We build belt-driven handling machines and need an AC servo motor to drive one axis. It comes complete with toothed pulley, holding brake, position feedback and plugged leads, and is made for us under contract. Our fitters bolt it on, lay the belt over it and plug it in. When power fails or the stop is pressed, the axis must stay where it is, with a load still pulling on the belt.

The machine plate takes the standard 130 mm square servo flange: a 110 mm pilot and four M8 bolts on a 145 mm circle. The belt is S5M, 25 mm wide, its middle 30.5 mm ahead of the plate, and it must travel 130 mm per motor turn. The cabinet supplies three phases, 90 V DC for the brake (81 V at worst) and 5 V for the feedback. The feedback returns on three RS-422 pairs, which must report the rotor's pole position at power-on before they count. The motor stands in splashed, dusty air at 0 to 40 °C. Its plugs lie in a dry duct.

| Need | Target or limit |
|---|---|
| Yearly volume | 10,000 |
| Output | 1.2 kW: 5.7 N m at 2,000 rpm |
| Peak torque, top speed | 16 N m, 3,000 rpm |
| Amplifier | 200 V, 6.2 A continuous, 18 A peak |
| Holding torque without power | 9 N m |
| Belt movement while held | 0.5 mm at most |
| Position steps at the belt | 0.02 mm or finer |
| Running belt pull; occasional thrust toward the motor | 640 N; 490 N |
| Bearing life at that pull, 2,000 rpm | 20,000 h |
| Depth behind the plate | 195 mm at most |
| Mass | 9 kg at most |
| Body protection | IP65 |
| Cost, delivered | 180 euros |

**Design reasoning**

The belt fixes the output end. 130 mm a turn at 5 mm pitch is 26 teeth, with a pitch radius of 20.7 mm. Rated torque then puts 5.7/0.0207 = 275 N into the belt, but peak torque puts in 773 N, which is more than the 640 N running pull. I use 640 N for bearing life and treat the peak as a short overload.

**Direct drive inside 195 mm**

A smaller motor with a 3:1 gear would have to turn at 9,000 rpm. An affordable gear with 10 arcmin of play would also lose 0.06 mm at the belt, three times the step I must resolve. So the pulley sits straight on the shaft and the motor makes the full torque.

I choose twelve wound teeth and ten poles, because coils round single teeth have short ends. The stack is 118 mm outside, 70 bore and 42 long: 84 stamped sheets of 0.5 mm, laser-welded. Each tooth carries 47 turns of 0.95 mm wire, four coils to a phase, so 188 turns. With about 0.9 T in the gap and a winding factor of 0.933, one ampere gives 3/√2 × 2 × 188 × 0.933 × 0.9 × 0.035 × 0.042 = 0.98 N m. At 6.2 A that is 6.1 N m before drag. A phase holds about 24 m of wire, 0.59 ohm, so the copper loses 68 W cold. Epoxy round the winding helps carry that heat to the frame.

The magnets are glued to two sintered cores under an aramid wrap, which leaves a 0.6 mm gap. Cogging repeats every 6 degrees, so the two rows are offset by 3. One key sets both cores. Its keyway lies 1.5 degrees off a rib and the second core is turned over, so one tool makes both.

Depth is tight, so both bearings tuck under the winding ends. Their bosses overlap the potted ends by 8 mm in front and 10.5 mm behind. Set clear of the winding, they would use 18.5 of my 20 mm reserve.

The brake could go in front of the front bearing or behind the rear one. In front, its 39 mm would stretch the belt's overhang from 47 to 86 mm and cut front-bearing life by more than half. It goes behind, where it can also be set with the motor already closed in front.

The front bearing is a 6206 and the rear a 6205, 68.7 mm apart. The front one carries 640 × 116/68.7 = 1,081 N. With a 19.5 kN rating that is 49,000 h at 2,000 rpm. The rear bearing locates the shaft near the encoder. Inward thrust runs from the shaft's shoulder through it into the housing's shoulder, so no circlip carries it. The front bearing floats on a wave washer, and an O-ring in its seat resists creep. The C45 shaft sees 640 × 25.5/1,045 = 16 MPa at the 22 mm step, or 48 with the sharp corner's notch, against some 250 in fatigue, so strength doesn't set its size.

**Holding the load, and letting go hot**

Six springs of 73 N press an armature and a splined friction disc against a fixed plate. Two faces at 37.6 mm mean radius give 438 × 2 × 0.0376 × 0.35 = 11.5 N m.

The coil must pull the armature back across 0.2 mm. Three spacers, 10 mm long, set that gap round the 4.8 mm armature and the 5 mm disc. Their faces are held closely enough to keep a new gap between 0.1 and 0.3 mm. I estimate 740 N of pull with the coil hot.

The disc's splines need play to slide: 0.07 mm a flank, or 0.45 degrees. The armature's guides add 0.19.

**Finding the belt to 0.02 mm**

A 1,000-line disc read four times a line gives 0.033 mm, which is too coarse. 2,000 lines give 130/8,000 = 0.016 mm. An enclosed encoder would be simpler to fit, but the price aim speaks for a bare glass disc, lamp and sensor under a cap of my own.

Pole tracks on the disc serve the power-on report, so the disc must be clocked to the magnets. Keys, a flat on the shaft and a dog on the disc's hub do that, and slots in the carrier trim the last 3 degrees each way. A lip seal in the rear plate keeps lining dust off the glass.

**Castings, presses and price**

Cut from solid, the rear housing alone, 64.5 mm long over its bearing boss, would start as a 2.9 kg block. At 10,000 a year and 180 euros, frame, housing and plate are die-cast in A380, then turned where they locate, drilled and painted. That asks for draft, 0.5 to 1.5 degrees outside, and for cored lugs and ribs in place of thick metal, which also serves the mass limit.

The frame is heated and shrunk onto the stator by 0.16 mm. At the lightest fit, 0.105 mm, aluminium outgrows steel by about 0.0012 mm a degree, so the grip lasts to roughly 110 °C.

Pulley, brake hub and rotor cores are pressed and sintered with their outlines and keyways. All are then bored, and the plain ends of pulley and brake hub are turned. Armature, fixed plate, pulley flanges and end washer are stamped. Bearings, seals, magnets, glands, plugs and screws are bought.

**Leads, and the order it goes together**

A 9.5 mm lead brings in the phases, earth and brake supply, and a 5.5 mm lead serves the encoder. Each gland grips a filled jacket. The phases plug into a socket that stands through a window in the housing's web, the brake plugs in at its rim, and earth has its own screw.

The potted stator goes into the hot frame, and the rotor follows with its front bearing. The rear housing brings the rear bearing, which is pressed on through the web. The brake is built aside and screwed down. Its coil is switched on so that the hub's teeth find the disc. Then come plate, encoder, cap and pulley.

To reach the brake later, the cap, board and code disc come off. The carrier stays set on the plate, and a dowel returns the plate to its angle.

**Against the brief**

- Volume: the castings, pressings and stampings suit 10,000 a year.
- Flange, pilot, bolt circle, belt line and travel: met as given, at 130, 110, 145, 30.5 and 130 mm.
- 5.7 N m at 2,000 rpm: not yet met hot; the 6.1 N m is calculated before drag, and warm magnets take some of it too. 60 degrees warmer, they lose about 7 %, which leaves 5.7 with drag unpaid, so the hot torque must be worked out and the stack lengthened to suit.
- 16 N m at 18 A: not yet met hot; I estimate 16.4 with the iron saturating, a thin margin that warm magnets would use up. The longer stack must cover this too.
- 3,000 rpm on 200 V: to be tested. The winding generates about 0.98/√3 × 314 = 178 V, so the amplifier must weaken the field near the top. A longer stack raises that voltage further. Whether yours can must still be asked; if not, the amplifier or the top speed must change, as fewer turns would cost torque that 6.2 A can't spare.
- Holding 9 N m: to be tested. At a friction of 0.3 and a worn gap of 0.4 mm the springs still give 9.5 N m, so the lining's friction decides.
- Release at 81 V: to be tested. Hot and worn, I estimate 430 N of pull against 421 N of springs. The gap must not wear past 0.4 mm. The springs' own scatter can exceed those 9 N, so the coil needs more pull.
- Belt movement while held: met, 0.23 mm from splines and guides and up to 0.16 from the hub's key, 0.39 of 0.5 in all, as long as the end screw clamps the pulley against play at its own key.
- Position steps: met, 0.016 mm.
- Belt pull and life: met, 49,000 h at the front bearing against 20,000. Long running at peak torque would shorten it.
- Thrust of 490 N: met as an occasional load, shoulder to shoulder: 610 N with the wave washer's 120, against 3.9 kN, half the 6205's static rating.
- Depth: met, 175 mm.
- Mass: met, about 8 of 9 kg.
- IP65: to be tested. O-rings squeezed by 23 % close the joints, and a double-lip seal closes the shaft.
- 0 to 40 °C: to be tested, with the winding's heat.
- Feedback: pole signals first, then counts, on the same three pairs; to be tested once the board has its driver chips, which aren't drawn yet.
- Cost: not costed; pieces, tools and assembly must be priced against the 180 euros. Die-cast housings, sintered teeth and the built-in encoder serve it.

design.py (build123d, millimetres) builds the pieces and their assembly, and ends with product, the parts list, where each made piece names the folder of its shop programs. Its other words: bodies: what moves as one, the first standing still; joins: how the copies of a body hold; joints: a tree, each at 0 in the pose drawn; after: joints that move first; stops: copies that meet at the end of a range; springs: their two ends; cables: drawn only; order: each copy with the way it comes from, and how far; show: about six seconds of the product at work; stands: false if it is held, hung or bolted down; mounted: what a wall, door or bench holds; part_of: the larger machine; carries: the load of its use; yearly: how many are made in a year; spec: the ratings, loads, sizes and flows of such a product; drives: what moves each axis; tolerances: datums, sizes and fits that matter, by piece. Part 1 of 3:

FILE: design.py
"""AC servo motor, 130 mm flange, 1.2 kW, 200 V, with holding brake, optical encoder and toothed pulley.

The motor's own frame: z runs along the shaft from the mounting face toward the encoder,
x points to the side where the leads leave, and y points down.
"""
import functools
import math

from build123d import *


# ---------------------------------------------------------------- outside
SQUARE = 130  # flange, across its flats
CORNER_D = 165  # circle that clips the flange's corners
FLANGE_T = 12  # the four ears
PILOT_D, PILOT_H = 110, 4  # h7 pilot of the 130 mm servo flange
MOUNT_PCD, MOUNT_D = 145, 9  # four M8 bolts of the 130 mm servo flange
SPOT_D, SPOT_DEPTH = 16, 0.2  # spot faces for their ISO 7092 washers
JACK_AT, JACK_D = (47, 60), 6  # two M6 jacking holes in opposite ears
ARM_W, ARM_R, ARM_OVER = 83, 4.5, 0.5  # the body is a cross with rounded corners, cut to the square
WAIST_D, WAIST_R = 129, 4  # the round between the arms, and its blends
EAR_BLEND, EAR_EDGE, SEAM_EDGE = 1.2, 0.5, 0.5
SEAM_Z, HOUSING_END, PLATE_END, CAP_END = 86.5, 137.5, 146, 175
FRAME_DRAFT, HOUSING_DRAFT, PLATE_DRAFT = 0.5, 0.7, 1.5
LUG_T, POCKET_AT, POCKET_R = 10, (31.5, 53), 4.5  # lugs under the housing screws, and the pockets behind them
PLATE_INSET, PLATE_R = 0.9, 1.8
HOUSING_SCREW_AT, PLATE_SCREW_AT = (36.5, 59.5), (59.5, 36)  # each pattern turns like a pinwheel
SEAM_DOWEL, PLATE_DOWEL, DOWEL_D, DOWEL_L, DOWEL_DEPTH = (36.5, 52.5), (52.5, 36.5), 3, 8, 4  # clocks each joint
DOWEL_SLIP = 3.1  # drilled hole that slides over a dowel
REGISTER_D, SPIGOT_L, SPIGOT_BORE, SPIGOT_PLAY, PLATE_PLAY = 120, 5, 114.6, 0.04, 0.08
CORD, GROOVE_W, GROOVE_DEPTH, GROOVE_BACK = 1.5, 2, 1.15, 1.2  # O-rings and their grooves
LEAD_IN = 0.5  # chamfer of bores, spigots and seats
CAP_D, CAP_T, CAP_R = 75, 1, 5
CAP_FLANGE_D, CAP_FLAT, CAP_PCD, CAP_RING_D, CAP_GLAND_HOLE = 106, 35.5, 97, 86.5, 12.3

# ---------------------------------------------------------------- bearings and shaft
FRONT_BEARING, FRONT_FLOOR = (30, 62, 16), 6  # 6206, which floats on a wave washer
REAR_BEARING, REAR_Z = (25, 52, 15), 78  # 6205, which is bonded in and locates the shaft at the encoder's end
BALLS, BEARING_FIT, SEAT_PLAY = 9, 0.012, 0.02  # k6 journals and H7 seats
WAVE_OD, WAVE_ID, WAVE_T, WAVE_HIGH = 61.6, 52.3, 0.7, 2.8  # 120 N at this height
CREEP_RING, CREEP_RING_Z = 61.5, 14  # O-ring that keeps the floating bearing from turning in a warm seat
SEAL, SEAL_DEPTH = (30, 47, 7), 7.3  # DIN 3760 AS, its sealing lip toward the outside and grease between its lips
DUST_SEAL, DUST_SEAL_Z = (12, 19, 3), 139.3  # keeps the brake's dust from the encoder
BORE_CLIP = dict(t=2, groove=55, width=2.15, lug=6.7, b=4.7, hole=2.5, gap=7.6)  # DIN 472
FRONT_CLIP = dict(t=1.5, groove=28.6, width=1.6, lug=5, b=3.5, hole=2, gap=4.2)  # DIN 471
REAR_CLIP = dict(t=1.2, groove=23.9, width=1.3, lug=4.4, b=3, hole=2, gap=4.2)  # DIN 471
HUB_CLIP = dict(t=1.2, groove=19, width=1.3, lug=4, b=2.6, hole=2, gap=3.6)  # DIN 471
SHAFT_D, SHAFT_TIP, SHOULDER_Z = 22, -45.5, -5  # h6 shaft end
COLLAR_D, CORE_SEAT_D, ABUTMENT_D, NECK_D, HUB_SEAT_D = 38, 34, 31, 24, 20
NECK_Z, TAIL_Z, TAIL_D, DISC_SEAT_Z, DISC_SEAT_D, SHAFT_END = 96.5, 137, 12, 148, 8, 154.5
DISC_SEAT_PLAY, TAIL_FLAT, TAIL_FLAT_L = 0.01, 4.3, 3  # the flat is in line with the keys and clocks the code disc's hub
KEY_B, KEY_SINK, KEY_ROOF, KEY_EDGE = 6, 3.5, 2.8, 0.3  # DIN 6885 A, 6 x 6
PULLEY_KEY_L, PULLEY_KEY_Z, HUB_KEY_L = 32, -26, 14
CORE_KEY_B, CORE_KEY_SINK, CORE_KEY_ROOF, CORE_KEY_L = 5, 3, 2.3, 36  # DIN 6885 A, 5 x 5; it clocks both rotor cores
END_THREAD, TAIL_THREAD = 20, 10  # depths of the M6 and the M3
FRONT_Z = FRONT_FLOOR + WAVE_HIGH

# ---------------------------------------------------------------- castings, inside
RECESS_D, RECESS_FLOOR, SEAL_HUB_D, FRONT_WALL = 100, 1, 58, 6
SEAL_LIP_D, RELIEF_D, RELIEF_Z = 43, 52, 5
FRONT_BOSS_D, FRONT_BOSS_END, ROOM_D = 70, 27, 115.6
LUG_CORE_TIP, LUG_CORE_SLOPE, LUG_CORE_R = (12.5, 61.8), 26, 2.2  # three-cornered passages that core out the lugs
WIDE_CORE, SCREW_CORE, NARROW_CORE = 38.6, 31.5, 29.3  # how far they reach along the arm: alone, beside a screw, beside its pocket
CORE_INSET, CORE_WEB = 0.6, 3  # they keep clear of a register, and of a tapped hole's floor
EAR_CORE_R, EAR_CORE_L, EAR_CORE_W, EAR_CORE_AT, EAR_CORE_DEPTH = 61, 13, 4.6, (43.5, 59.5), 7  # pockets under the ears
RIB_W, RIB_TOP, RIBS, FACE_RIBS, ROOT_R, CAST_R, CORE_DRAFT = 4, 17, 8, 4, 0.8, 1.2, 2
STATOR_KEYS, STATOR_KEY_W, STATOR_KEY_R, STATOR_KEY_TOP, STATOR_KEY_PLAY = (90, 180, 270), 6, 52.6, 26, 0.3  # clock the stator while the frame is shrunk on
WEB_Z, WEB_BACK, REAR_BOSS_D, REAR_BOSS_Z, WEB_RIB_Z = 91.5, 96.5, 62, 73, 86
WEB_BORE, BRAKE_PAD_D, BRAKE_ROOM_D, SCREW_BOSS_D = 42, 99, 117, 10
WINDOW_R, WINDOW_ANGLE, WINDOW_L, WINDOW_W = 53, -60, 20, 6.3  # the stator's socket stands through the web here
EARTH_R, EARTH_ANGLE, EARTH_Z, EARTH_BOSS_D = 54, 45, 101, 8.6
GLAND_X, GLAND_Z, GLAND_PAD_W = 65, 118, 22
PLATE_FLOOR, PLATE_SEAT, PLATE_BORE, PLATE_BOSS_D, PLATE_BOSS_Z = 140.5, 145, 24, 8, 136.5
DUST_BOSS_D, DUST_BOSS_Z, DUST_LIP_D = 30, 138, 16  # holds the dust seal

# ---------------------------------------------------------------- stator: 12 slots, 47 turns of 0.95 wire a tooth, in star
STATOR_D, STATOR_BORE, STACK_Z, SHEET_T, SHEETS = 118, 70, 29, 0.5, 84
SLOTS, TOOTH_W, SHOE, YOKE, SLOT_MOUTH, SLOT_R = 12, 10, 36.8, 52, 3, 0.5  # shoe and yoke along the tooth
WELDS, WELD_R = 6, 1.5  # grooves for the seams that hold the stack
SHRINK_FIT = 0.16  # the frame is heated to 140 C to go on; the lightest fit grips until it and the stator reach 110 C
LINER, SADDLE, SADDLE_R, CHEEK_H, CHEEK_T, SKIRT_L, MOULD_DRAFT = 1.2, 2, 1.5, 9, 1.8, 8, 0.5
PAPER_T, PAPER_ROOM, PAPER_MOUTH = 0.18, 0.2, 4.4  # paper lines each slot from end to end, under the insulators' skirts
NEEDLE_GAP, WIRE_D, START_R, FINISH_R = 2.4, 0.95, 40.5, 46.5
RING_OD, RING_ID, BOARD_T, COIL_HOLE, LEAD_HOLE = 110, 75, 1.6, 1.25, 1.8  # connection board
LEAD_R, LEAD_PIN = 52.5, 1.6  # pins of the socket for U, V and W
RESIN_OD, RESIN_ID, RESIN_FRONT, RESIN_BACK = 112, 72.4, 19, 83.5
STACK_L = SHEETS * SHEET_T
STACK_END = STACK_Z + STACK_L
RING_Z = STACK_END + CHEEK_H

# ---------------------------------------------------------------- rotor: 10 poles in two rows
POLES, ROWS, SKEW = 10, 2, 3  # the rows are offset by half a cogging period
CORE_FLAT, CORE_RIB_D, CORE_PRESS = 30.5, 65.2, 0.03
LIGHTENING_PCD, LIGHTENING_D = 47.5, 7
MAGNET_W, MAGNET_D, MAGNET_EDGE, MAGNET_CROWN, MAGNET_GAP = 17.4, 68.2, 1.3, 9, 0.2
WRAP_T = 0.3  # leaves 0.6 of air gap
ROW_L = STACK_L / ROWS
POLE_SET = 180 / POLES - SKEW / 2  # from the key to the first north pole; the second core is turned over, which gives the offset

# ---------------------------------------------------------------- brake: 6 x 73 N on two faces at 37.6 mm hold 11.5 N m; hot and at 81 V it opens across twice its new gap
BRAKE_Z, CUP_D, CUP_H, CUP_BORE, CUP_SPIGOT = 97, 104, 26, 28, 2
CUP_FOOT_D, CUP_FOOT_H, CUP_RECESS = 99, 11, 5.7  # room for the phase plug and the earth screw, and for the hub's nose
POT_ID, POT_OD, POT_DEPTH = 52, 80, 21  # the coil's groove
BOBBIN_H, BOBBIN_T, BOBBIN_PLAY, CHEEK_DRAFT, BRAKE_COIL_D, POT_FILL = 19.8, 1, 0.2, 3.5, 78.5, 20.6
BRAKE_PCD, SPACER_ANGLE, FIXING_ANGLE, SPRINGS = 92, 30, 90, 6
SPRING_D, SPRING_WIRE, SPRING_COILS, SPRING_FREE, SPRING_POCKET_D, SPRING_POCKET = 7, 1.1, 6, 19.2, 7.5, 13
BRAKE_GAP, ARMATURE_T, ARMATURE_BORE, FIXED_T, FIXED_D, FIXED_BORE = 0.2, 4.8, 32, 2.8, 104, 52
SPACER_D, SPACER_BORE, GUIDE_W, NOTCH_W, NOTCH_R = 8, 4.3, 8.15, 9, 2.5
SPACER_SEAT_D, SPACER_SEAT, SPACER_PLAY = 6, 2.7, 0.1  # each spacer stands in the cup on a spigot
DISC_D, DISC_T, LINING_ID, DISC_WEB = 82.5, 5, 68, 4
SPLINES, SPLINE_ROOT, SPLINE_TIP, SPLINE_FOOT, SPLINE_TOP = 20, 33, 38, 3.4, 1.6
FLANK_PLAY, TIP_PLAY = 0.07, 0.2  # half a degree of backlash
HUB_Z, HUB_SEAT_L, HUB_NOSE_D, HUB_NOSE_L = 118, 16, 30, 10.5  # the plain nose runs inside the cup and the armature
HUB_END_PLAY = 0.2  # room under the circlip for the hub's length as sintered
OUTLET_ANGLE, OUTLET_Z, OUTLET_D = 75, 105.5, 4  # the coil's leads leave here
CUP_FLAT = 51.7  # the coil's socket is bonded to it
POLE_Z = BRAKE_Z + CUP_H
SPACER_L = BRAKE_GAP + ARMATURE_T + DISC_T
SPRING_L = SPRING_POCKET + BRAKE_GAP
HUB_L = HUB_SEAT_L - HUB_END_PLAY

# ---------------------------------------------------------------- encoder: 2,000 lines, index and three pole tracks
CARRIER_D, CARRIER_T, CARRIER_BORE, CARRIER_SPIGOT = 54, 3, 14, 2.5
SHROUD_D, SHROUD_T, SHROUD_H = 46, 3, 10  # ring round the disc
POST_PCD, POST_D, POST_H, POST_ANGLE = 45, 6, 12.8, 60
PIN_ANGLES, BOARD_PIN_HOLE = (30, 210), 3.05  # two dowels locate the board, one way only
EAR_ANGLES = 0, 90, 225  # the carrier fits one way only
EAR_PCD, EAR_W, EAR_L, EAR_SET, EAR_SWING = 61, 12, 13, 2, 6  # key and flats bring the pole tracks within 2 degrees of the magnets, and slots trim the rest
TRACK_R, LAMP_ANGLE, LAMP_BOSS_W, LAMP_BOSS_H, LAMP_SEAT = 15, 270, 8.8, 9, 4
LAMP_D, LAMP_H, LAMP_FLANGE_D, LAMP_FLANGE_T, LAMP_TAB = 4.7, 4.5, 5.4, 0.5, 1  # TO-46
LAMP_BORE, LAMP_COUNTERBORE, TAB_SLOT_W, TAB_SLOT_L = 4.8, 5.8, 2, 4.2  # room for the can with its glue, the flange and the tab
CHANNEL_W, CHANNEL_H = 3, 1.5  # for the lamp's wires
OPTIC_GAP, CODE_D, CODE_BORE, CODE_FLAT, CODE_T = 0.4, 36, 12, 5.3, 1  # the flat in the bore lies at the index
DISC_HUB_D, DISC_HUB_T, DISC_HUB_Z, DISC_HUB_END = 20, 2, 146, 157
DOG_L, FLAT_PLAY = 3, 0.03  # the hub's dog lies on the shaft's flat
SHIM_BORE, SHIM_T = 4, 0.5  # DIN 988, made up in steps of 0.1 to set the gap under the sensor
SENSOR_W, SENSOR_T = 5, 1.3  # a phased array, which needs no reticle
BOARD_D, BOARD_BORE, BOARD_HOLE = 52, 11, 2.7
SOCKET_X, LAMP_SOCKET_Y, SOCKET_L, SOCKET_H, SOCKET_PITCH, PLUG_GRIP = 15, -20, 4.2, 4.25, 1.25, 0.04  # JST GH
BOARD_Z = PLATE_SEAT + POST_H
CODE_Z = BOARD_Z - SENSOR_T - OPTIC_GAP - CODE_T
SIGNAL_Z = 161.2  # the encoder lead's gland
ENCODER_TURN, LOOP_R = 240, 4.5  # the socket faces away from the gland, and the wires' loop lets the cap come off

# ---------------------------------------------------------------- pulley for an S5M belt, 25 wide
TEETH, PULLEY_D, TEETH_Z, TEETH_L = 26, 40.4, 17, 27
BELT_PITCH, BELT_GROOVE_W, BELT_GROOVE_DEPTH, BELT_FLANK_R, BELT_TIP_R, BELT_ROOT_R = 5, 3.25, 1.77, 3.3, 0.55, 0.3  # the S5M groove of ISO 13050
PULLEY_HUB_D = 33
RIM_D, RIM_FLAT_D, RIM_T, RIM_FLARE = 47, 41, 1, 12
PULLEY_NOSE = 2.6
STAKE_W, STAKE_DEPTH, STAKE_DENT = 0.5, 0.4, 0.25  # each flange is staked into a groove of the hub
WASHER_D, WASHER_T = 28, 3

# ---------------------------------------------------------------- leads and plugs
POWER_LEAD_D, SIGNAL_LEAD_D, SHRINK_D = 9.5, 5.5, 7  # filled cables, which the glands grip and seal by their jackets
PHASE_WIRE, BRAKE_WIRE, COIL_LEAD, SIGNAL_WIRE = 2.4, 1.6, 1.2, 0.9
PHASE_SOCKET, BRAKE_SOCKET = dict(ways=3, pitch=5.7, high=15.4), dict(ways=2, pitch=4.2, high=12)
INNER_SOCKET_W, INNER_SOCKET_WALL, INNER_SOCKET_DEPTH, INNER_PLUG_HEAD = 4.6, 0.8, 6, 4.5
LUG_SHEET, LOCK_WASHER = 0.75, (7, 4.1, 1.2)  # earth lug, and its DIN 7980 washer pressed flat
POWER_PLUG = dict(columns=2, rows=3, across=7, up=6.2, silo=5.6, bore=3, nose=12, length=24)
SIGNAL_PLUG = dict(columns=3, rows=3, across=4.2, up=4.2, silo=3.5, bore=1.6, nose=9.5, length=20)
POWER_PLUG_POSE = ((-214, -3), 78, -5, 30)
SIGNAL_PLUG_POSE = ((-239.5, 0), 64, -26, 28)
POWER_GLAND = dict(d=16, spanner=19, high=23, cable=POWER_LEAD_D)
SIGNAL_GLAND = dict(d=12, spanner=15, high=21, cable=SIGNAL_LEAD_D)
GLAND_THREAD, GLAND_RING, GLAND_PITCH, LOCK_NUT_T = 7, 1, 1.5, 2.8

# thread: pitch, clearance hole, head diameter, head height, key
SCREWS = {2.5: (0.45, 2.7, 4.5, 2.5, 2), 3: (0.5, 3.4, 5.5, 3, 2.5), 4: (0.7, 4.5, 7, 4, 3), 5: (0.8, 5.5, 8.5, 5, 4), 6: (1, 6.6, 10, 6, 5)}  # ISO 4762
PAN_HEADS = {2.5: (5, 2.1), 3: (5.6, 2.4), 4: (8, 3.1)}  # ISO 7045
HOUSING_THREAD, PLATE_THREAD, CAP_THREAD, POST_THREAD, SPACER_THREAD = 11.5, 9.5, 6, 5.5, 13.5  # tapped depths
BOTTOM = (Align.CENTER, Align.CENTER, Align.MIN)


def tan(degrees):
    return math.tan(math.radians(degrees))


def polar(radius, degrees):
    return radius * math.cos(math.radians(degrees)), radius * math.sin(math.radians(degrees))


def turned(point, degrees):
    c, s = polar(1, degrees)
    return point[0] * c - point[1] * s, point[0] * s + point[1] * c


def circle_of(pcd, count, start=0):
    return [polar(pcd / 2, start + k * 360 / count) for k in range(count)]


def pinwheel(point, count=4):
    return [turned(point, k * 360 / count) for k in range(count)]


def outline(points, plane=Plane.XY):
    """A closed outline; a third number rounds that corner."""
    with BuildSketch() as flat:
        Polygon(*[p[:2] for p in points], align=None)
        for x, y, radius in (p for p in points if len(p) == 3):
            fillet(flat.vertices().sort_by_distance((x, y, 0))[0], radius)
    return plane * flat.sketch


def half_section(points):
    """An outline of (radius, z) to revolve."""
    return outline(points, Plane.XZ)


def pad(length, width, radius, height, draft):
    """A cast pad with round corners and draft."""
    lean = height * tan(draft)
    with BuildPart() as block:
        for z, inset in (0, 0), (height, lean):
            with BuildSketch(Plane.XY.offset(z)):
                RectangleRounded(length - 2 * inset, width - 2 * inset, radius - inset)
        loft(ruled=True)
    return block.part


def tap_drill(d):
    return round(d - SCREWS[d][0], 2)


def drill_depth(d, depth):
    """Full-diameter depth of the hole under a thread."""
    return depth + 2 * SCREWS[d][0]


@functools.cache
def tapped(d, depth):
    """A blind tapped hole from z = 0 down, with its tap drill's point."""
    core, floor = tap_drill(d) / 2, drill_depth(d, depth)
    with BuildPart() as hole:
        revolve(half_section([(0, 0), (d / 2, 0), (d / 2, -depth), (core, -depth), (core, -floor), (0, -floor - core / tan(70))]), Axis.Z)
    return hole.part


@functools.cache
def dowel_hole():
    """A reamed hole from z = 0 down, with its drill's point."""
    r, core, depth = DOWEL_D / 2, DOWEL_D / 2 - 0.1, DOWEL_DEPTH + 0.3
    with BuildPart() as hole:
        revolve(half_section([(0, 0), (r, 0), (r, -depth), (core, -depth), (core, -depth - 0.7), (0, -depth - 0.7 - core / tan(70))]), Axis.Z)
    return hole.part


def slip_hole():
    """A blind drilled hole from z = 0 down that slides over a dowel and shuts it in."""
    r, depth = DOWEL_SLIP / 2, DOWEL_DEPTH + 1
    with BuildPart() as hole:
        revolve(half_section([(0, 0), (r, 0), (r, -depth), (0, -depth - r / tan(70))]), Axis.Z)
    return hole.part


MOUNT_HOLES = circle_of(MOUNT_PCD, 4, 45)
JACK_HOLES = pinwheel(JACK_AT, 2)
HOUSING_SCREWS = pinwheel(HOUSING_SCREW_AT)
PLATE_SCREWS = pinwheel(PLATE_SCREW_AT)
CAP_SCREWS = circle_of(CAP_PCD, 4, 45)
CARRIER_SCREWS = [polar(EAR_PCD / 2, ENCODER_TURN + a) for a in EAR_ANGLES]
POSTS = circle_of(POST_PCD, 3, POST_ANGLE)
BOARD_PINS = [polar(POST_PCD / 2, a) for a in PIN_ANGLES]
BRAKE_FIXINGS = circle_of(BRAKE_PCD, 3, FIXING_ANGLE)
SPACERS = circle_of(BRAKE_PCD, 3, SPACER_ANGLE)
SPRING_SEATS = circle_of(BRAKE_PCD, SPRINGS)
LEAD_PADS = [(LEAD_R, k * PHASE_SOCKET["pitch"]) for k in (1, 0, -1)]  # U, W, V
EARTH_AT = polar(EARTH_R, EARTH_ANGLE)
LAMP_AT = polar(TRACK_R, LAMP_ANGLE)
SEAM_INSET = SEAM_Z * tan(FRAME_DRAFT)
FRONT_BACK = FRONT_Z + FRONT_BEARING[2]
REAR_BACK = REAR_Z + REAR_BEARING[2]
FRONT_SEAT, REAR_SEAT = FRONT_BEARING[1] + SEAT_PLAY, REAR_BEARING[1] + SEAT_PLAY
BORE_CLIP_GROOVE = REAR_Z + 0.1 - BORE_CLIP["width"], REAR_Z + 0.1
CREEP_GROOVE = CREEP_RING_Z - GROOVE_W / 2, CREEP_RING_Z + GROOVE_W / 2


# ================================================================ housings
def cross_section(inset):
    """The body's cross of four arms round the waist, a little larger than the square."""
    with BuildSketch() as cross:
        for turn in (0, 90):
            RectangleRounded(SQUARE + 2 * (ARM_OVER - inset), ARM_W - 2 * inset, ARM_R - inset, rotation=turn)
        Circle(WAIST_D / 2 - inset)
        fillet([v for v in cross.vertices() if abs(math.hypot(v.X, v.Y) - WAIST_D / 2 + inset) < 1e-4], WAIST_R + inset)
    return cross.sketch


def drafted(section, start, end, draft, chamfered):
    """A section drawn from start to end with draft, and chamfered at its first (0) or last (-1) face."""
    with BuildPart() as prism:
        extrude(Plane.XY.offset(start) * section, end - start, taper=draft)
        for k in chamfered:
            chamfer(prism.edges().group_by(Axis.Z)[k], SEAM_EDGE)
    return prism.part


def square_section(inset):
    with BuildSketch() as square:
        Rectangle(SQUARE - 2 * inset, SQUARE - 2 * inset)
        Circle(CORNER_D / 2 - inset, mode=Mode.INTERSECT)
    return square.sketch


def body_length(start, end, inset, draft):
    """A length of the body behind a seam."""
    with BuildPart() as length:
        add(drafted(cross_section(inset), start, end, draft, [0]))
        add(drafted(square_section(inset), start, end, draft, [0]), mode=Mode.INTERSECT)
    return length.part


def screw_pockets(start, end, inset, draft):
    """The four notches in which the housing screws' heads lie; they widen toward the rear."""
    x, y, far = POCKET_AT[0] + inset, POCKET_AT[1] + inset, SQUARE / 2 + 5
    with BuildPart() as pocket:
        extrude(outline([(x, y, POCKET_R), (x + 14, y), (x + 14, far), (x, far)]), end - start, taper=draft)
        mirror(about=Plane.XY.offset(end / 2), mode=Mode.REPLACE)
    with BuildPart() as pockets:
        with PolarLocations(0, 4):
            add(pocket.part)
    return pockets.part


SCREW_LUGS, OTHER_LUGS = 1, -1  # the four lugs that take the housing screws, and their mirror images


def lug_core_section(lugs, reach, inset, z):
    tip, x, y = LUG_CORE_TIP[0] + inset / tan(LUG_CORE_SLOPE / 2), reach - inset, LUG_CORE_TIP[1] - inset
    corners = [(lugs * u, v, LUG_CORE_R - inset) for u, v in ((x, y), (tip, y), (x, y - (x - tip) * tan(LUG_CORE_SLOPE)))]
    return outline(corners[::lugs], Plane.XY.offset(z))


def lug_cores(lugs, reach, start, end, inset=0):
    """Cores in four lugs, from the face at start to where they meet those of the other half; the deeper, the less draft."""
    depth = abs(end - start)
    with BuildPart() as core:
        loft([lug_core_section(lugs, reach, inset, -1), lug_core_section(lugs, reach, inset + depth * tan(9.6 / math.sqrt(depth)), depth)], ruled=True)
        if end < start:
            mirror(about=Plane.XY, mode=Mode.REPLACE)
    with BuildPart() as cores:
        with Locations((0, 0, start)):
            with PolarLocations(0, 4):
                add(core.part)
    return cores.part


def ear_cores():
    x, y = EAR_CORE_AT
    with BuildPart() as cores:
        with BuildSketch(Plane.XY.offset(-1)):
            with PolarLocations(EAR_CORE_R, 4, 45):
                SlotOverall(EAR_CORE_L, EAR_CORE_W, rotation=90)
            with Locations(*pinwheel((y, x)), *pinwheel((-y, x), 2)):
                Circle(EAR_CORE_W / 2)
        extrude(amount=EAR_CORE_DEPTH + 1, taper=4)
        fillet(cores.edges().group_by(Axis.Z)[-1], ROOT_R)
    return cores.part


def cored(room, *features):
    """The room that a die's core leaves round ribs and bosses, with fillets at their roots."""
    with BuildPart() as core:
        revolve(half_section(room), Axis.Z)
        add(features, mode=Mode.SUBTRACT)
        fillet(core.edges(Select.NEW), ROOT_R)
    return core.part


def spigot(z, play):
    """(radius, z) along the outside of a spigot that ends at z, from its tip past the O-ring's groove."""
    r, floor, tip, back = (REGISTER_D - play) / 2, REGISTER_D / 2 - GROOVE_DEPTH, z - SPIGOT_L, z - GROOVE_BACK
    return [(r - LEAD_IN, tip), (r, tip + LEAD_IN), (r, back - GROOVE_W), (floor, back - GROOVE_W), (floor, back), (r, back), (r, z)]


def groove(r, floor, start, end):
    """(radius, z) through a groove in a round of radius r."""
    return [(r, start), (floor, start), (floor, end), (r, end)]


def register(z):
    """(radius, z) along the bore that takes a spigot, from its floor to its mouth at z."""
    r = REGISTER_D / 2
    return [(r, z - SPIGOT_L - 0.5), (r, z - 0.8), (r + 0.3, z)]


@functools.cache
def frame_body():
    """The frame's outside: flange, ears and the drafted body."""
    with BuildPart() as body:
        add(drafted(cross_section(0), 0, SEAM_Z, FRAME_DRAFT, [-1]))
        Box(SQUARE + 20, SQUARE + 20, FLANGE_T, align=BOTTOM)
        fillet(body.faces().filter_by(Axis.Z).group_by(Axis.Z)[1][0].inner_wires()[0].edges(), EAR_BLEND)
        add(drafted(square_section(0), 0, SEAM_Z, FRAME_DRAFT, [0, -1]), mode=Mode.INTERSECT)
        ears = body.faces().filter_by(Axis.Z).group_by(Axis.Z)[1].edges()
        fillet([e for e in ears if math.hypot((e @ 0.5).X, (e @ 0.5).Y) > MOUNT_PCD / 2 + MOUNT_D / 2], EAR_EDGE)
    return body.part


def ribs(inner, outer, count, z, height, draft, start=0):
    """Radial ribs that rise from z."""
    with BuildPart() as star:
        with BuildSketch(Plane.XY.offset(z)):
            with PolarLocations((inner + outer) / 2, count, start):
                Rectangle(outer - inner, RIB_W)
        extrude(amount=height, taper=draft)
        fillet(star.edges().group_by(Axis.Z)[-1 if height > 0 else 0], 1)
    return star.part


def stator_keys(play=0):
    """Keys on the frame's wall, each behind a tooth; with play, their slots in the stator's resin."""
    length = ROOM_D / 2 + 4 - STATOR_KEY_R
    with BuildPart() as keys:
        with Locations(*[Location((*polar(STATOR_KEY_R + length / 2, angle), FRONT_WALL - 1), angle) for angle in STATOR_KEYS]):
            add(pad(length + play, STATOR_KEY_W + play, 2, STATOR_KEY_TOP - FRONT_WALL + 1 + 2 * play, CORE_DRAFT))
        fillet(keys.edges().group_by(Axis.Z)[-1], 1)
    return keys.part


@functools.cache
def frame_cores():
    """Cores from the rear: the room with its ribs and keys, and the lugs' passages; and from the front: the ribbed recess, the passages and the ears' pockets."""
    wall, boss, lean = ROOM_D / 2, FRONT_BOSS_D / 2, (PILOT_H + 1 + RECESS_FLOOR) * tan(5)
    room = [(0, STACK_Z), (wall, STACK_Z), (wall - (STACK_Z - FRONT_WALL) * tan(CORE_DRAFT), FRONT_WALL, CAST_R),
            (boss + (FRONT_BOSS_END - FRONT_WALL) * tan(CORE_DRAFT), FRONT_WALL, 2), (boss, FRONT_BOSS_END, CAST_R), (0, FRONT_BOSS_END)]
    recess = [(SEAL_HUB_D / 2, -PILOT_H - 1), (RECESS_D / 2, -PILOT_H - 1), (RECESS_D / 2 - lean, RECESS_FLOOR, CAST_R), (SEAL_HUB_D / 2 + lean, RECESS_FLOOR, CAST_R)]
    middle, screw_end = SEAM_Z / 2, SEAM_Z - drill_depth(5, HOUSING_THREAD) - CORE_WEB
    rear = [cored(room, ribs(boss - 1.5, wall + 1.5, RIBS, FRONT_WALL - 1, RIB_TOP - FRONT_WALL + 1, 3, 180 / RIBS), stator_keys()),
            lug_cores(OTHER_LUGS, WIDE_CORE, SEAM_Z, middle, CORE_INSET), lug_cores(SCREW_LUGS, SCREW_CORE, SEAM_Z, screw_end, CORE_INSET)]
    front = [cored(recess, ribs(SEAL_HUB_D / 2 - 2, RECESS_D / 2 + 2, FACE_RIBS, RECESS_FLOOR + 1, -PILOT_H, 5, 45)),
             lug_cores(OTHER_LUGS, WIDE_CORE, 0, middle), lug_cores(SCREW_LUGS, WIDE_CORE, 0, screw_end), ear_cores()]
    return rear, front


def make_frame():
    seat, stator, seal = FRONT_SEAT / 2, (STATOR_D - SHRINK_FIT) / 2, SEAL[1] / 2
    with BuildPart() as frame:
        add(frame_body())
        revolve(half_section([(0, 0), (PILOT_D / 2, 0), (PILOT_D / 2, LEAD_IN - PILOT_H), (PILOT_D / 2 - LEAD_IN, -PILOT_H), (0, -PILOT_H)]), Axis.Z)
        add(sum(frame_cores(), []), mode=Mode.SUBTRACT)
        # seal bore, bearing seat with its O-ring's groove, stator seat and register
        revolve(half_section([
            (0, -PILOT_H), (seal + 0.3, -PILOT_H), (seal, 0.9 - PILOT_H), (seal, SEAL_DEPTH - PILOT_H), (SEAL_LIP_D / 2, SEAL_DEPTH - PILOT_H),
            (SEAL_LIP_D / 2, RELIEF_Z), (RELIEF_D / 2 - 1, RELIEF_Z), (RELIEF_D / 2, FRONT_FLOOR), (seat, FRONT_FLOOR), *groove(seat, seat + GROOVE_DEPTH, *CREEP_GROOVE),
            (seat, FRONT_BOSS_END - LEAD_IN), (seat + LEAD_IN, FRONT_BOSS_END),
            (seat, STACK_Z), (stator, STACK_Z), (stator, SEAM_Z - SPIGOT_L - 2.5), *register(SEAM_Z), (0, SEAM_Z)]), Axis.Z, mode=Mode.SUBTRACT)
        with Locations(*MOUNT_HOLES):
            Cylinder(MOUNT_D / 2, FLANGE_T, align=BOTTOM, mode=Mode.SUBTRACT)
        with Locations(*[(x, y, FLANGE_T - SPOT_DEPTH) for x, y in MOUNT_HOLES]):
            Cylinder(SPOT_D / 2, SPOT_DEPTH + EAR_BLEND, align=BOTTOM, mode=Mode.SUBTRACT)
        with Locations(*JACK_HOLES):
            Cylinder(JACK_D / 2, FLANGE_T + 1, align=BOTTOM, mode=Mode.SUBTRACT)
        with Locations(*[(x, y, SEAM_Z) for x, y in HOUSING_SCREWS]):
            add(tapped(5, HOUSING_THREAD), mode=Mode.SUBTRACT)
        with Locations((*SEAM_DOWEL, SEAM_Z)):
            add(dowel_hole(), mode=Mode.SUBTRACT)
    return frame.part


def gland_pad():
    """Outline of the raised pad on the housing's lead side, in y and z."""
    half, end = GLAND_PAD_W / 2, GLAND_Z + GLAND_PAD_W / 2
    foot = half + (end - SEAM_Z) * tan(CORE_DRAFT)
    return [(-foot, SEAM_Z), (foot, SEAM_Z), (half, end, half - 1), (-half, end, half - 1)]


@functools.cache
def housing_body():
    """The rear housing's outside, with its screw pockets and the gland's pad."""
    with BuildPart() as body:
        add(body_length(SEAM_Z, HOUSING_END, SEAM_INSET, HOUSING_DRAFT))
        add(screw_pockets(SEAM_Z + LUG_T, HOUSING_END, 0, HOUSING_DRAFT), mode=Mode.SUBTRACT)
        extrude(outline(gland_pad(), Plane.YZ.offset(GLAND_X)), -5)
    return body.part


def brake_room(z):
    """Radius of the cored room round the brake."""
    return BRAKE_ROOM_D / 2 + (z - WEB_BACK) * tan(1.5)


@functools.cache
def housing_cores():
    """Cores from the rear: the socket's window and the lugs' passages; and from the front: the room with its ribs and screw bosses, and the passages."""
    boss, wall = REAR_BOSS_D / 2, SPIGOT_BORE / 2
    room = [(boss, REAR_BOSS_Z), (boss + (WEB_Z - REAR_BOSS_Z) * tan(CORE_DRAFT + 0.5), WEB_Z, 2), (wall - (WEB_Z - SEAM_Z + SPIGOT_L) * tan(CORE_DRAFT), WEB_Z, CAST_R), (wall, SEAM_Z - SPIGOT_L), (wall, REAR_BOSS_Z)]
    with BuildPart() as bosses:
        add(ribs(boss - 1.5, wall + 1.5, 6, WEB_Z + 1, WEB_RIB_Z - WEB_Z, 4, SPACER_ANGLE))
        with BuildSketch(Plane.XY.offset(WEB_Z + 1)):
            with Locations(*BRAKE_FIXINGS):
                Circle(SCREW_BOSS_D / 2)
        extrude(amount=WEB_RIB_Z - WEB_Z - 1, taper=4)
    middle, screw_end = (SEAM_Z + HOUSING_END) / 2, HOUSING_END - drill_depth(4, PLATE_THREAD) - CORE_WEB
    rear = [socket_window(), lug_cores(SCREW_LUGS, NARROW_CORE, HOUSING_END, middle, CORE_INSET / 2), lug_cores(OTHER_LUGS, SCREW_CORE, HOUSING_END, screw_end, CORE_INSET)]
    with BuildPart() as pins:  # one of these four is drilled for the dowel
        with Locations(*[(x, y, SEAM_Z - 1) for x, y in pinwheel(SEAM_DOWEL)]):
            Cone(DOWEL_D / 2 - 0.05, DOWEL_D / 2 - 0.45, DOWEL_DEPTH + 2, align=BOTTOM)
    front = [cored(room, bosses.part), lug_cores(SCREW_LUGS, NARROW_CORE, SEAM_Z, middle), lug_cores(OTHER_LUGS, WIDE_CORE, SEAM_Z, screw_end), pins.part]
    return rear, front


def earth_boss():
    with BuildPart() as boss:
        with Locations(Location((*polar(EARTH_R + 2, EARTH_ANGLE), WEB_BACK - 1), EARTH_ANGLE)):
            add(pad(EARTH_BOSS_D + 4, EARTH_BOSS_D + 1, 3, EARTH_Z - WEB_BACK + 1, 4))
    return boss.part


def socket_window():
    with BuildPart() as window:
        with Locations(Location((*polar(WINDOW_R, WINDOW_ANGLE), WEB_BACK + 0.01), WINDOW_ANGLE) * Rot(X=180)):
            add(pad(WINDOW_W, WINDOW_L, 1.6, WEB_BACK - WEB_Z + 1, 4))
    return window.part


def make_rear_housing():
    seat = REAR_SEAT / 2
    with BuildPart() as housing:
        add(housing_body())
        Cylinder(SPIGOT_BORE / 2 + 1, 2 * HOUSING_END, mode=Mode.SUBTRACT)
        # bearing seat with its circlip groove, boss, web, spigot, register, brake room and brake seat
        step = HOUSING_END - SPIGOT_L - 0.5
        revolve(half_section([
            (WEB_BORE / 2, REAR_BACK), (seat, REAR_BACK), *groove(seat, BORE_CLIP["groove"] / 2, *BORE_CLIP_GROOVE[::-1]),
            (seat, REAR_BOSS_Z + LEAD_IN), (seat + LEAD_IN, REAR_BOSS_Z), (REAR_BOSS_D / 2 + 1, REAR_BOSS_Z),
            (REAR_BOSS_D / 2 + 1, SEAM_Z - SPIGOT_L), *spigot(SEAM_Z, SPIGOT_PLAY), (REGISTER_D / 2, WEB_BACK + 2), (WEB_BORE / 2, WEB_BACK + 2)]), Axis.Z)
        revolve(half_section([
            (0, BRAKE_Z - LEAD_IN), (WEB_BORE / 2, BRAKE_Z - LEAD_IN), (WEB_BORE / 2 + LEAD_IN, BRAKE_Z), (BRAKE_PAD_D / 2 - 0.5, BRAKE_Z), (BRAKE_PAD_D / 2, WEB_BACK),
            (brake_room(WEB_BACK), WEB_BACK, CAST_R), (brake_room(step), step), *register(HOUSING_END), (0, HOUSING_END)]), Axis.Z, mode=Mode.SUBTRACT)
        add(sum(housing_cores(), []), mode=Mode.SUBTRACT)
        add(earth_boss())
        with Locations(*[(x, y, SEAM_Z) for x, y in HOUSING_SCREWS]):
            Cylinder(SCREWS[5][1] / 2, LUG_T, align=BOTTOM, mode=Mode.SUBTRACT)
        with Locations(*[(x, y, WEB_RIB_Z) for x, y in BRAKE_FIXINGS], (*EARTH_AT, WEB_RIB_Z)):
            Cylinder(4 / 2, EARTH_Z - WEB_RIB_Z, align=BOTTOM, mode=Mode.SUBTRACT)
        with Locations(*[(x, y, HOUSING_END) for x, y in PLATE_SCREWS]):
            add(tapped(4, PLATE_THREAD), mode=Mode.SUBTRACT)
        with Locations((*PLATE_DOWEL, HOUSING_END)):
            add(dowel_hole(), mode=Mode.SUBTRACT)
        with Locations(Location((*SEAM_DOWEL, SEAM_Z), (180, 0, 0))):
            add(slip_hole(), mode=Mode.SUBTRACT)
        with BuildSketch(Plane.YZ.offset(GLAND_X)):
            with Locations((0, GLAND_Z)):
                Circle(POWER_GLAND["d"] / 2)
        extrude(amount=-12, mode=Mode.SUBTRACT)
    return housing.part


@functools.cache
def plate_body():
    """The rear plate's outside: the housing's end, with rounded corners."""
    with BuildPart() as body:
        add(body_length(HOUSING_END, PLATE_END, PLATE_INSET, PLATE_DRAFT))
        add(screw_pockets(HOUSING_END, PLATE_END, 0.2, PLATE_DRAFT), mode=Mode.SUBTRACT)
        rims = [(POCKET_AT[0], SQUARE / 2 - PLATE_INSET), (ARM_W / 2 - PLATE_INSET, POCKET_AT[1])]
        fillet([body.edges().sort_by_distance((*xy, (HOUSING_END + PLATE_END) / 2))[0] for rim in rims for xy in pinwheel(rim)], PLATE_R)
        fillet(body.faces().sort_by(Axis.Z)[-1].edges(), 0.8)
    return body.part


@functools.cache
def plate_core():
    """The room inside the plate's spigot, with the bosses for the dust seal and for the cap's and the carrier's screws."""
    with BuildPart() as bosses:
        with BuildSketch(Plane.XY.offset(PLATE_FLOOR + 0.5)):
            with Locations(*CAP_SCREWS, *CARRIER_SCREWS):
                Circle(PLATE_BOSS_D / 2)
        extrude(amount=PLATE_BOSS_Z - PLATE_FLOOR - 0.5, taper=5)
        fillet(bosses.edges().group_by(Axis.Z)[0], 1)
        revolve(half_section([(0, DUST_BOSS_Z), (DUST_BOSS_D / 2 - 0.3, DUST_BOSS_Z, 1), (DUST_BOSS_D / 2, PLATE_FLOOR + 0.5), (0, PLATE_FLOOR + 0.5)]), Axis.Z)
    tip = HOUSING_END - SPIGOT_L
    return cored([(0, tip), (SPIGOT_BORE / 2, tip), (SPIGOT_BORE / 2 - 0.5, PLATE_FLOOR, CAST_R), (0, PLATE_FLOOR)], bosses.part)


def plate_bores():
    """(radius, z) down the carrier's pilot, the dust seal's seat and its lip."""
    pilot, seat, step = PLATE_BORE / 2, DUST_SEAL[1] / 2, DUST_SEAL_Z + DUST_SEAL[2]
    return [(pilot + LEAD_IN, PLATE_SEAT), (pilot, PLATE_SEAT - LEAD_IN), (pilot, step), (seat + 0.3, step), (seat, step - LEAD_IN), (seat, DUST_SEAL_Z),
            (DUST_LIP_D / 2, DUST_SEAL_Z), (DUST_LIP_D / 2, DUST_BOSS_Z - 1)]


def make_rear_plate():
    recess = CAP_FLANGE_D / 2 + 0.4
    with BuildPart() as plate:
        add(plate_body())
        revolve(half_section([(0, HOUSING_END - SPIGOT_L), *spigot(HOUSING_END, PLATE_PLAY), (0, HOUSING_END)]), Axis.Z)
        add(plate_core(), mode=Mode.SUBTRACT)
        revolve(half_section([(0, PLATE_END), (recess + 1, PLATE_END), (recess, PLATE_SEAT), *plate_bores(), (0, DUST_BOSS_Z - 1)]), Axis.Z, mode=Mode.SUBTRACT)
        with BuildSketch(Plane.XY.offset(PLATE_SEAT)):  # groove of the cap's O-ring
            Circle((CAP_RING_D + GROOVE_W) / 2)
            Circle((CAP_RING_D - GROOVE_W) / 2, mode=Mode.SUBTRACT)
        extrude(amount=-GROOVE_DEPTH, mode=Mode.SUBTRACT)
        with BuildSketch(Plane.XY.offset(HOUSING_END)):
            with Locations(*PLATE_SCREWS):
                Circle(SCREWS[4][1] / 2)
        extrude(amount=PLATE_END - HOUSING_END, mode=Mode.SUBTRACT)
        with Locations(Location((*PLATE_DOWEL, HOUSING_END), (180, 0, 0))):
            add(slip_hole(), mode=Mode.SUBTRACT)
        with Locations(*[(x, y, PLATE_SEAT) for x, y in CAP_SCREWS + CARRIER_SCREWS]):
            add(tapped(3, CAP_THREAD), mode=Mode.SUBTRACT)
    return plate.part


@functools.cache
def cap_form(inset, reach):
    """What lies under the cap's outside (inset 0) or inside (inset CAP_T), out to the radius reach."""
    with BuildPart() as form:
        with BuildSketch(Plane.XY.offset(-inset)) as flat:
            Circle(CAP_D / 2 - inset)
            with Locations((CAP_FLAT - inset, 0)):  # a flat for the gland
                Rectangle(10, CAP_D, align=(Align.MIN, Align.CENTER), mode=Mode.SUBTRACT)
            fillet([v for v in flat.vertices() if v.X > 0], 10 - inset)
        extrude(amount=CAP_END - PLATE_SEAT)
        fillet(form.faces().sort_by(Axis.Z)[-1].edges(), CAP_R - inset)
        with Locations((0, 0, CAP_T - inset - 10)):
            Cylinder(reach, 10, align=BOTTOM)
        fillet(form.faces().filter_by(Axis.Z).sort_by(Axis.Z)[1].inner_wires()[0].edges(), CAP_R - CAP_T + inset)
    return form.part


def make_encoder_cap():
    with BuildPart() as cap:
        add(cap_form(0, CAP_FLANGE_D / 2))
        add(cap_form(CAP_T, CAP_FLANGE_D), mode=Mode.SUBTRACT)
        with Locations(*CAP_SCREWS):
            Cylinder(SCREWS[3][1] / 2, 4 * CAP_T, mode=Mode.SUBTRACT)
        with BuildSketch(Plane.YZ.offset(CAP_FLAT)):
            with Locations((0, SIGNAL_Z - PLATE_SEAT)):
                Circle(CAP_GLAND_HOLE / 2)
        extrude(amount=2 * CAP_T, both=True, mode=Mode.SUBTRACT)
    return cap.part


# ================================================================ stator
def slot_outline():
    """One slot, between the tooth on the x axis and the next; it opens into the bore."""
    half = 180 / SLOTS
    edge = lambda u: u * tan(half) - SLOT_MOUTH / 2 / math.cos(math.radians(half))
    side = [(STATOR_BORE / 2 - 3, edge(STATOR_BORE / 2 - 3)), (SHOE, edge(SHOE)), (SHOE, TOOTH_W / 2), (YOKE, TOOTH_W / 2)]
    other = [turned((u, -v), 2 * half) for u, v in side[::-1]]
    return [(*p, SLOT_R) for p in (*side, (YOKE, YOKE * tan(half)), *other)]


@functools.cache
def lamination_section():
    with BuildSketch() as flat:
        Circle(STATOR_D / 2)
        Circle(STATOR_BORE / 2, mode=Mode.SUBTRACT)
        with PolarLocations(0, SLOTS):
            add(outline(slot_outline()), mode=Mode.SUBTRACT)
        with PolarLocations(STATOR_D / 2, WELDS):
            Circle(WELD_R, mode=Mode.SUBTRACT)
    return flat.sketch


def make_stator_lamination():
    with BuildPart() as sheet:
        extrude(lamination_section(), SHEET_T)
    return sheet.part


@functools.cache
def make_slot_paper():
    middle = 180 / SLOTS
    with BuildPart() as paper:
        with BuildSketch():
            add(outline(slot_outline()))
            offset(amount=-PAPER_T, mode=Mode.SUBTRACT)
            with Locations(Location(polar(SHOE + 2, middle), middle)):  # open at the slot's mouth
                Rectangle(10, PAPER_MOUTH, align=(Align.MAX, Align.CENTER), mode=Mode.SUBTRACT)
        extrude(amount=STACK_L)
    return paper.part


def coil_half_width(u):
    return u * tan(180 / SLOTS) - NEEDLE_GAP / 2


@functools.cache
def make_tooth_insulator():
    """A saddle with two cheeks on the tooth's end, and two skirts that reach into the slots and hold their paper."""
    inner, outer, flank = SHOE + LINER, YOKE - LINER, TOOTH_W / 2 + LINER
    shoe, yoke, tooth = SHOE + PAPER_ROOM, YOKE - PAPER_ROOM, TOOTH_W / 2 + PAPER_ROOM
    near, far = coil_half_width(SHOE) - 0.8, coil_half_width(outer)
    with BuildPart() as insulator:
        with BuildSketch():
            add(outline([(shoe, near), (shoe, tooth, 0.4), (yoke, tooth, 0.4), (yoke, far), (outer, far), (outer, flank), (inner, flank), (inner, near)]))
            mirror(about=Plane.XZ)
        extrude(amount=-SKIRT_L, taper=MOULD_DRAFT)
        with BuildSketch(Plane.YZ.offset(inner - 0.5)) as saddle:
            Rectangle(TOOTH_W + 2 * LINER, SADDLE, align=(Align.CENTER, Align.MIN))
            fillet(saddle.vertices().group_by(Axis.Y)[-1], SADDLE_R)
        extrude(amount=outer - inner + 1)
        with BuildSketch():
            with Locations((SHOE, 0)):
                Rectangle(LINER, 2 * near, align=(Align.MIN, Align.CENTER))
            with Locations((outer, 0)):
                Rectangle(CHEEK_T, 2 * far, align=(Align.MIN, Align.CENTER))
        extrude(amount=CHEEK_H, taper=2 * MOULD_DRAFT)
    return insulator.part

def coil_section(u, build):
    """The winding's outline at u along the tooth, build thick over the insulators."""
    with BuildSketch(Plane.YZ.offset(u)) as flat:
        RectangleRounded(TOOTH_W + 2 * (LINER + build), STACK_L + 2 * (SADDLE + build), SADDLE_R + build)
    return flat.sketch


@functools.cache
def coil_body():
    """The winding with what it encloses, and its two ends, which stand up through the connection board."""
    with BuildPart() as body:
        loft([coil_section(u, coil_half_width(u) - TOOTH_W / 2 - LINER) for u in (SHOE + LINER, YOKE - LINER)], ruled=True)
        with Locations(*[(u, 0, STACK_L / 2 + SADDLE + 1) for u in (START_R, FINISH_R)]):
            Cylinder(WIRE_D / 2, CHEEK_H - SADDLE + BOARD_T, align=BOTTOM)
    return body.part


@functools.cache
def make_stator_coil():
    with BuildPart() as coil:
        add(coil_body())
        extrude(coil_section(SHOE, 0), YOKE - SHOE, mode=Mode.SUBTRACT)
    return coil.part


def make_connection_board():
    with BuildPart() as board:
        with BuildSketch():
            Circle(RING_OD / 2)
            Circle(RING_ID / 2, mode=Mode.SUBTRACT)
            with Locations(*circle_of(2 * START_R, SLOTS), *circle_of(2 * FINISH_R, SLOTS)):
                Circle(COIL_HOLE / 2, mode=Mode.SUBTRACT)
            with Locations(*LEAD_PADS):
                Circle(LEAD_HOLE / 2, mode=Mode.SUBTRACT)
        extrude(amount=BOARD_T)
    return board.part


def wound_tooth():
    """The room that a coil and its two insulators take; between their skirts the resin reaches the paper."""
    near, far = coil_half_width(SHOE) - 0.8, coil_half_width(YOKE - LINER)
    with BuildPart() as room:
        add(coil_body())
        with BuildSketch():  # the insulators' cheeks and skirts
            with Locations((SHOE, 0)):
                Rectangle(LINER, 2 * near, align=(Align.MIN, Align.CENTER))
            with Locations((YOKE - LINER, 0)):
                Rectangle(CHEEK_T + 0.2, 2 * far, align=(Align.MIN, Align.CENTER))
        extrude(amount=STACK_L / 2 + CHEEK_H, both=True)
        Box(STATOR_D, STATOR_D, STACK_L - 2 * SKIRT_L, mode=Mode.SUBTRACT)
        add(make_stator_coil())
    return room.part


def make_stator_resin():
    """Fills the slots and encases the winding's ends and the board."""
    with BuildPart() as resin:
        revolve(half_section([(RESIN_ID / 2, RESIN_FRONT), (RESIN_OD / 2, RESIN_FRONT, 1), (RESIN_OD / 2, RESIN_BACK, 1), (RESIN_ID / 2, RESIN_BACK)]), Axis.Z)
        extrude(Plane.XY.offset(STACK_Z) * lamination_section(), STACK_L, mode=Mode.SUBTRACT)
        add(stator_keys(STATOR_KEY_PLAY), mode=Mode.SUBTRACT)
        with BuildSketch(Plane.XY.offset(RING_Z)):
            Circle(RING_OD / 2)
            Circle(RING_ID / 2, mode=Mode.SUBTRACT)
        extrude(amount=BOARD_T, mode=Mode.SUBTRACT)
        with Locations(Location((*polar(WINDOW_R - INNER_SOCKET_W / 2, WINDOW_ANGLE), RING_Z + BOARD_T), WINDOW_ANGLE)):  # the socket
            Box(2 * INNER_SOCKET_W, inner_socket_length(**PHASE_SOCKET), PHASE_SOCKET["high"], align=(Align.MIN, Align.CENTER, Align.MIN), mode=Mode.SUBTRACT)
        for z, filling in (STACK_Z, make_slot_paper()), (STACK_Z + STACK_L / 2, wound_tooth()):
            with Locations((0, 0, z)):
                with PolarLocations(0, SLOTS):
                    add(filling, mode=Mode.SUBTRACT)
    return resin.part


# ================================================================ rotor
JOURNALS = FRONT_BEARING[0] + BEARING_FIT, REAR_BEARING[0] + BEARING_FIT
DISC_SEAT = DISC_SEAT_D - DISC_SEAT_PLAY


def shaft_outline():
    """(radius, z) along the shaft, from the pulley's end to the encoder's."""
    def clip_groove(d, clip, z):
        return groove(d / 2, clip["groove"] / 2, z, z + clip["width"])

    def step_down(big, small, z):
        return [(big / 2, z - LEAD_IN), (big / 2 - LEAD_IN, z), (small / 2, z)]

    front, rear = JOURNALS
    return [
        (SHAFT_D / 2 - 1, SHAFT_TIP), (SHAFT_D / 2, SHAFT_TIP + 1), (SHAFT_D / 2, SHOULDER_Z), (front / 2 - 0.6, SHOULDER_Z), (front / 2, SHOULDER_Z + 1.6),
        *clip_groove(front, FRONT_CLIP, FRONT_Z - FRONT_CLIP["t"]), (front / 2, FRONT_BACK), (COLLAR_D / 2, FRONT_BACK), (COLLAR_D / 2, STACK_Z), (CORE_SEAT_D / 2, STACK_Z),
        *step_down(CORE_SEAT_D, ABUTMENT_D, STACK_END + 1), *step_down(ABUTMENT_D, rear, REAR_Z), *clip_groove(rear, REAR_CLIP, REAR_BACK - 0.1), (rear / 2, NECK_Z - LEAD_IN), (NECK_D / 2, NECK_Z),
        (NECK_D / 2, HUB_Z), (HUB_SEAT_D / 2, HUB_Z), *clip_groove(HUB_SEAT_D, HUB_CLIP, HUB_Z + HUB_SEAT_L - 0.1), *step_down(HUB_SEAT_D, TAIL_D, TAIL_Z),
        *step_down(TAIL_D, DISC_SEAT, DISC_SEAT_Z), (DISC_SEAT / 2, SHAFT_END - LEAD_IN), (DISC_SEAT / 2 - LEAD_IN, SHAFT_END)]


# seat, middle, length, width, depth
PULLEY_KEYWAY = SHAFT_D, PULLEY_KEY_Z, PULLEY_KEY_L, KEY_B, KEY_SINK
CORE_KEYWAY = CORE_SEAT_D, STACK_Z + ROW_L, CORE_KEY_L, CORE_KEY_B, CORE_KEY_SINK
HUB_KEYWAY = HUB_SEAT_D, HUB_Z + HUB_SEAT_L / 2, HUB_KEY_L, KEY_B, KEY_SINK
KEYWAYS = PULLEY_KEYWAY, CORE_KEYWAY, HUB_KEYWAY


def make_shaft():
    with BuildPart() as shaft:
        revolve(half_section([(0, SHAFT_TIP), *shaft_outline(), (0, SHAFT_END)]), Axis.Z)
        for d, z, length, width, depth in KEYWAYS:
            with BuildSketch(Plane.YZ.offset(d / 2 - depth)):
                with Locations((0, z)):
                    SlotOverall(length, width, rotation=90)
            extrude(amount=width, mode=Mode.SUBTRACT)
        with Locations((TAIL_FLAT, 0, DISC_SEAT_Z - TAIL_FLAT_L)):
            Box(TAIL_D, TAIL_D, TAIL_FLAT_L, align=(Align.MIN, Align.CENTER, Align.MIN), mode=Mode.SUBTRACT)
        for d, depth, end in (6, END_THREAD, Location((0, 0, SHAFT_TIP), (180, 0, 0))), (3, TAIL_THREAD, Location((0, 0, SHAFT_END))):
            with Locations(end):
                add(tapped(d, depth), mode=Mode.SUBTRACT)
                Cone(0, d / 2 + 0.5, (d / 2 + 0.5) / tan(30), align=(Align.CENTER, Align.CENTER, Align.MAX), mode=Mode.SUBTRACT)  # centre hole
    return shaft.part


def core_section(bore):
    """Ten flats for the magnets, with a rib between each two, and a keyway under one rib."""
    with BuildSketch() as flat:
        Circle(CORE_RIB_D / 2)
        with PolarLocations(CORE_FLAT, POLES):
            Rectangle(5, MAGNET_W + MAGNET_GAP, align=(Align.MIN, Align.CENTER), mode=Mode.SUBTRACT)
        Circle(bore / 2, mode=Mode.SUBTRACT)
        Rectangle(CORE_SEAT_D / 2 + CORE_KEY_ROOF, CORE_KEY_B, rotation=-POLE_SET, align=(Align.MIN, Align.CENTER), mode=Mode.SUBTRACT)
        with Locations(*circle_of(LIGHTENING_PCD, POLES)):
            Circle(LIGHTENING_D / 2, mode=Mode.SUBTRACT)
    return flat.sketch


def make_rotor_core():
    bore = CORE_SEAT_D - CORE_PRESS
    with BuildPart() as core:
        extrude(core_section(bore), ROW_L)
        for lead_in in bore_lead_ins(bore, 0, ROW_L):
            revolve(lead_in, Axis.Z, mode=Mode.SUBTRACT)
    return core.part


def make_magnet():
    """A loaf, thin at its edges against cogging."""
    half, crown = MAGNET_W / 2, math.sqrt(MAGNET_D**2 - MAGNET_CROWN**2) / 2
    with BuildPart() as magnet:
        with BuildSketch():
            with BuildLine():
                Polyline((crown, MAGNET_CROWN / 2), (CORE_FLAT + MAGNET_EDGE, half), (CORE_FLAT, half), (CORE_FLAT, -half), (CORE_FLAT + MAGNET_EDGE, -half), (crown, -MAGNET_CROWN / 2))
                ThreePointArc((crown, -MAGNET_CROWN / 2), (MAGNET_D / 2, 0), (crown, MAGNET_CROWN / 2))
            make_face()
        extrude(amount=ROW_L - MAGNET_GAP)
    return magnet.part


def make_tube(outer, inner, length):
    with BuildPart() as tube:
        with BuildSketch():
            Circle(outer / 2)
            Circle(inner / 2, mode=Mode.SUBTRACT)
        extrude(amount=length)
    return tube.part


def make_magnet_wrap():
    return make_tube(MAGNET_D + 2 * WRAP_T, MAGNET_D, STACK_L)


# ================================================================ brake
def cup_foot():
    """(radius, z) along the cup's spigot, back and foot, to its full diameter."""
    r, foot, nose = CUP_D / 2, CUP_FOOT_D / 2, (WEB_BORE - SPIGOT_PLAY) / 2
    return [(nose - LEAD_IN, -CUP_SPIGOT), (nose, LEAD_IN - CUP_SPIGOT), (nose, 0), (foot - LEAD_IN, 0), (foot, LEAD_IN), (foot, CUP_FOOT_H), (r - LEAD_IN, CUP_FOOT_H), (r, CUP_FOOT_H + LEAD_IN)]


def cup_bore():
    """(radius, z) down the cup's bore from the pole face."""
    recess, floor = ARMATURE_BORE / 2, CUP_H - CUP_RECESS
    return [(recess + LEAD_IN, CUP_H), (recess, CUP_H - LEAD_IN), (recess, floor), (CUP_BORE / 2, floor), (CUP_BORE / 2, -CUP_SPIGOT)]


def make_field_cup():
    r = CUP_D / 2
    with BuildPart() as cup:
        revolve(half_section([*cup_foot(), (r, CUP_H - LEAD_IN), (r - LEAD_IN, CUP_H), *cup_bore()]), Axis.Z)
        with Locations(Location(polar(CUP_FLAT, OUTLET_ANGLE), OUTLET_ANGLE)):
            Box(5, 20, CUP_H, align=(Align.MIN, Align.CENTER, Align.MIN), mode=Mode.SUBTRACT)
        with BuildSketch(Plane.XY.offset(CUP_H)):
            Circle(POT_OD / 2)
            Circle(POT_ID / 2, mode=Mode.SUBTRACT)
        extrude(amount=-POT_DEPTH, mode=Mode.SUBTRACT)
        with Locations(*[(x, y, CUP_H - SPRING_POCKET) for x, y in SPRING_SEATS]):
            Cylinder(SPRING_POCKET_D / 2, SPRING_POCKET, align=BOTTOM, mode=Mode.SUBTRACT)
        with Locations(*BRAKE_FIXINGS):
            Cylinder(SCREWS[4][1] / 2, CUP_H, align=BOTTOM, mode=Mode.SUBTRACT)
        with Locations(*[(x, y, CUP_H) for x, y in SPACERS]):
            add(tapped(4, SPACER_THREAD), mode=Mode.SUBTRACT)
            Cylinder(SPACER_SEAT_D / 2, 2 * SPACER_SEAT, mode=Mode.SUBTRACT)
        extrude(outlet(OUTLET_Z - BRAKE_Z), r, mode=Mode.SUBTRACT)
    return cup.part


def outlet(z):
    """The hole for the brake coil's leads, drawn from the coil outward."""
    with BuildSketch(Plane((*polar(BRAKE_COIL_D / 2 - 1, OUTLET_ANGLE), z), z_dir=(*polar(1, OUTLET_ANGLE), 0))) as flat:
        Circle(OUTLET_D / 2)
    return flat.sketch


def bobbin_window(r):
    """(radius, z) round the bobbin's winding room, out to r; its cheeks thin toward their rims."""
    barrel = POT_ID / 2 + BOBBIN_PLAY + BOBBIN_T
    cheek = lambda at: BOBBIN_T + (POT_OD / 2 - at) * tan(CHEEK_DRAFT)
    return [(r, cheek(r)), (barrel, cheek(barrel), BOBBIN_T / 2), (barrel, BOBBIN_H - cheek(barrel), BOBBIN_T / 2), (r, BOBBIN_H - cheek(r))]


def make_brake_bobbin():
    bore, rim = POT_ID / 2 + BOBBIN_PLAY, POT_OD / 2 - BOBBIN_PLAY
    with BuildPart() as bobbin:
        revolve(half_section([(bore - BOBBIN_H / 2 * tan(MOULD_DRAFT), BOBBIN_H / 2), (bore, 0), (rim, 0), *bobbin_window(rim), (rim, BOBBIN_H), (bore, BOBBIN_H)]), Axis.Z)
    return bobbin.part


def make_brake_coil():
    with BuildPart() as coil:
        revolve(half_section(bobbin_window(BRAKE_COIL_D / 2)), Axis.Z)
    return coil.part
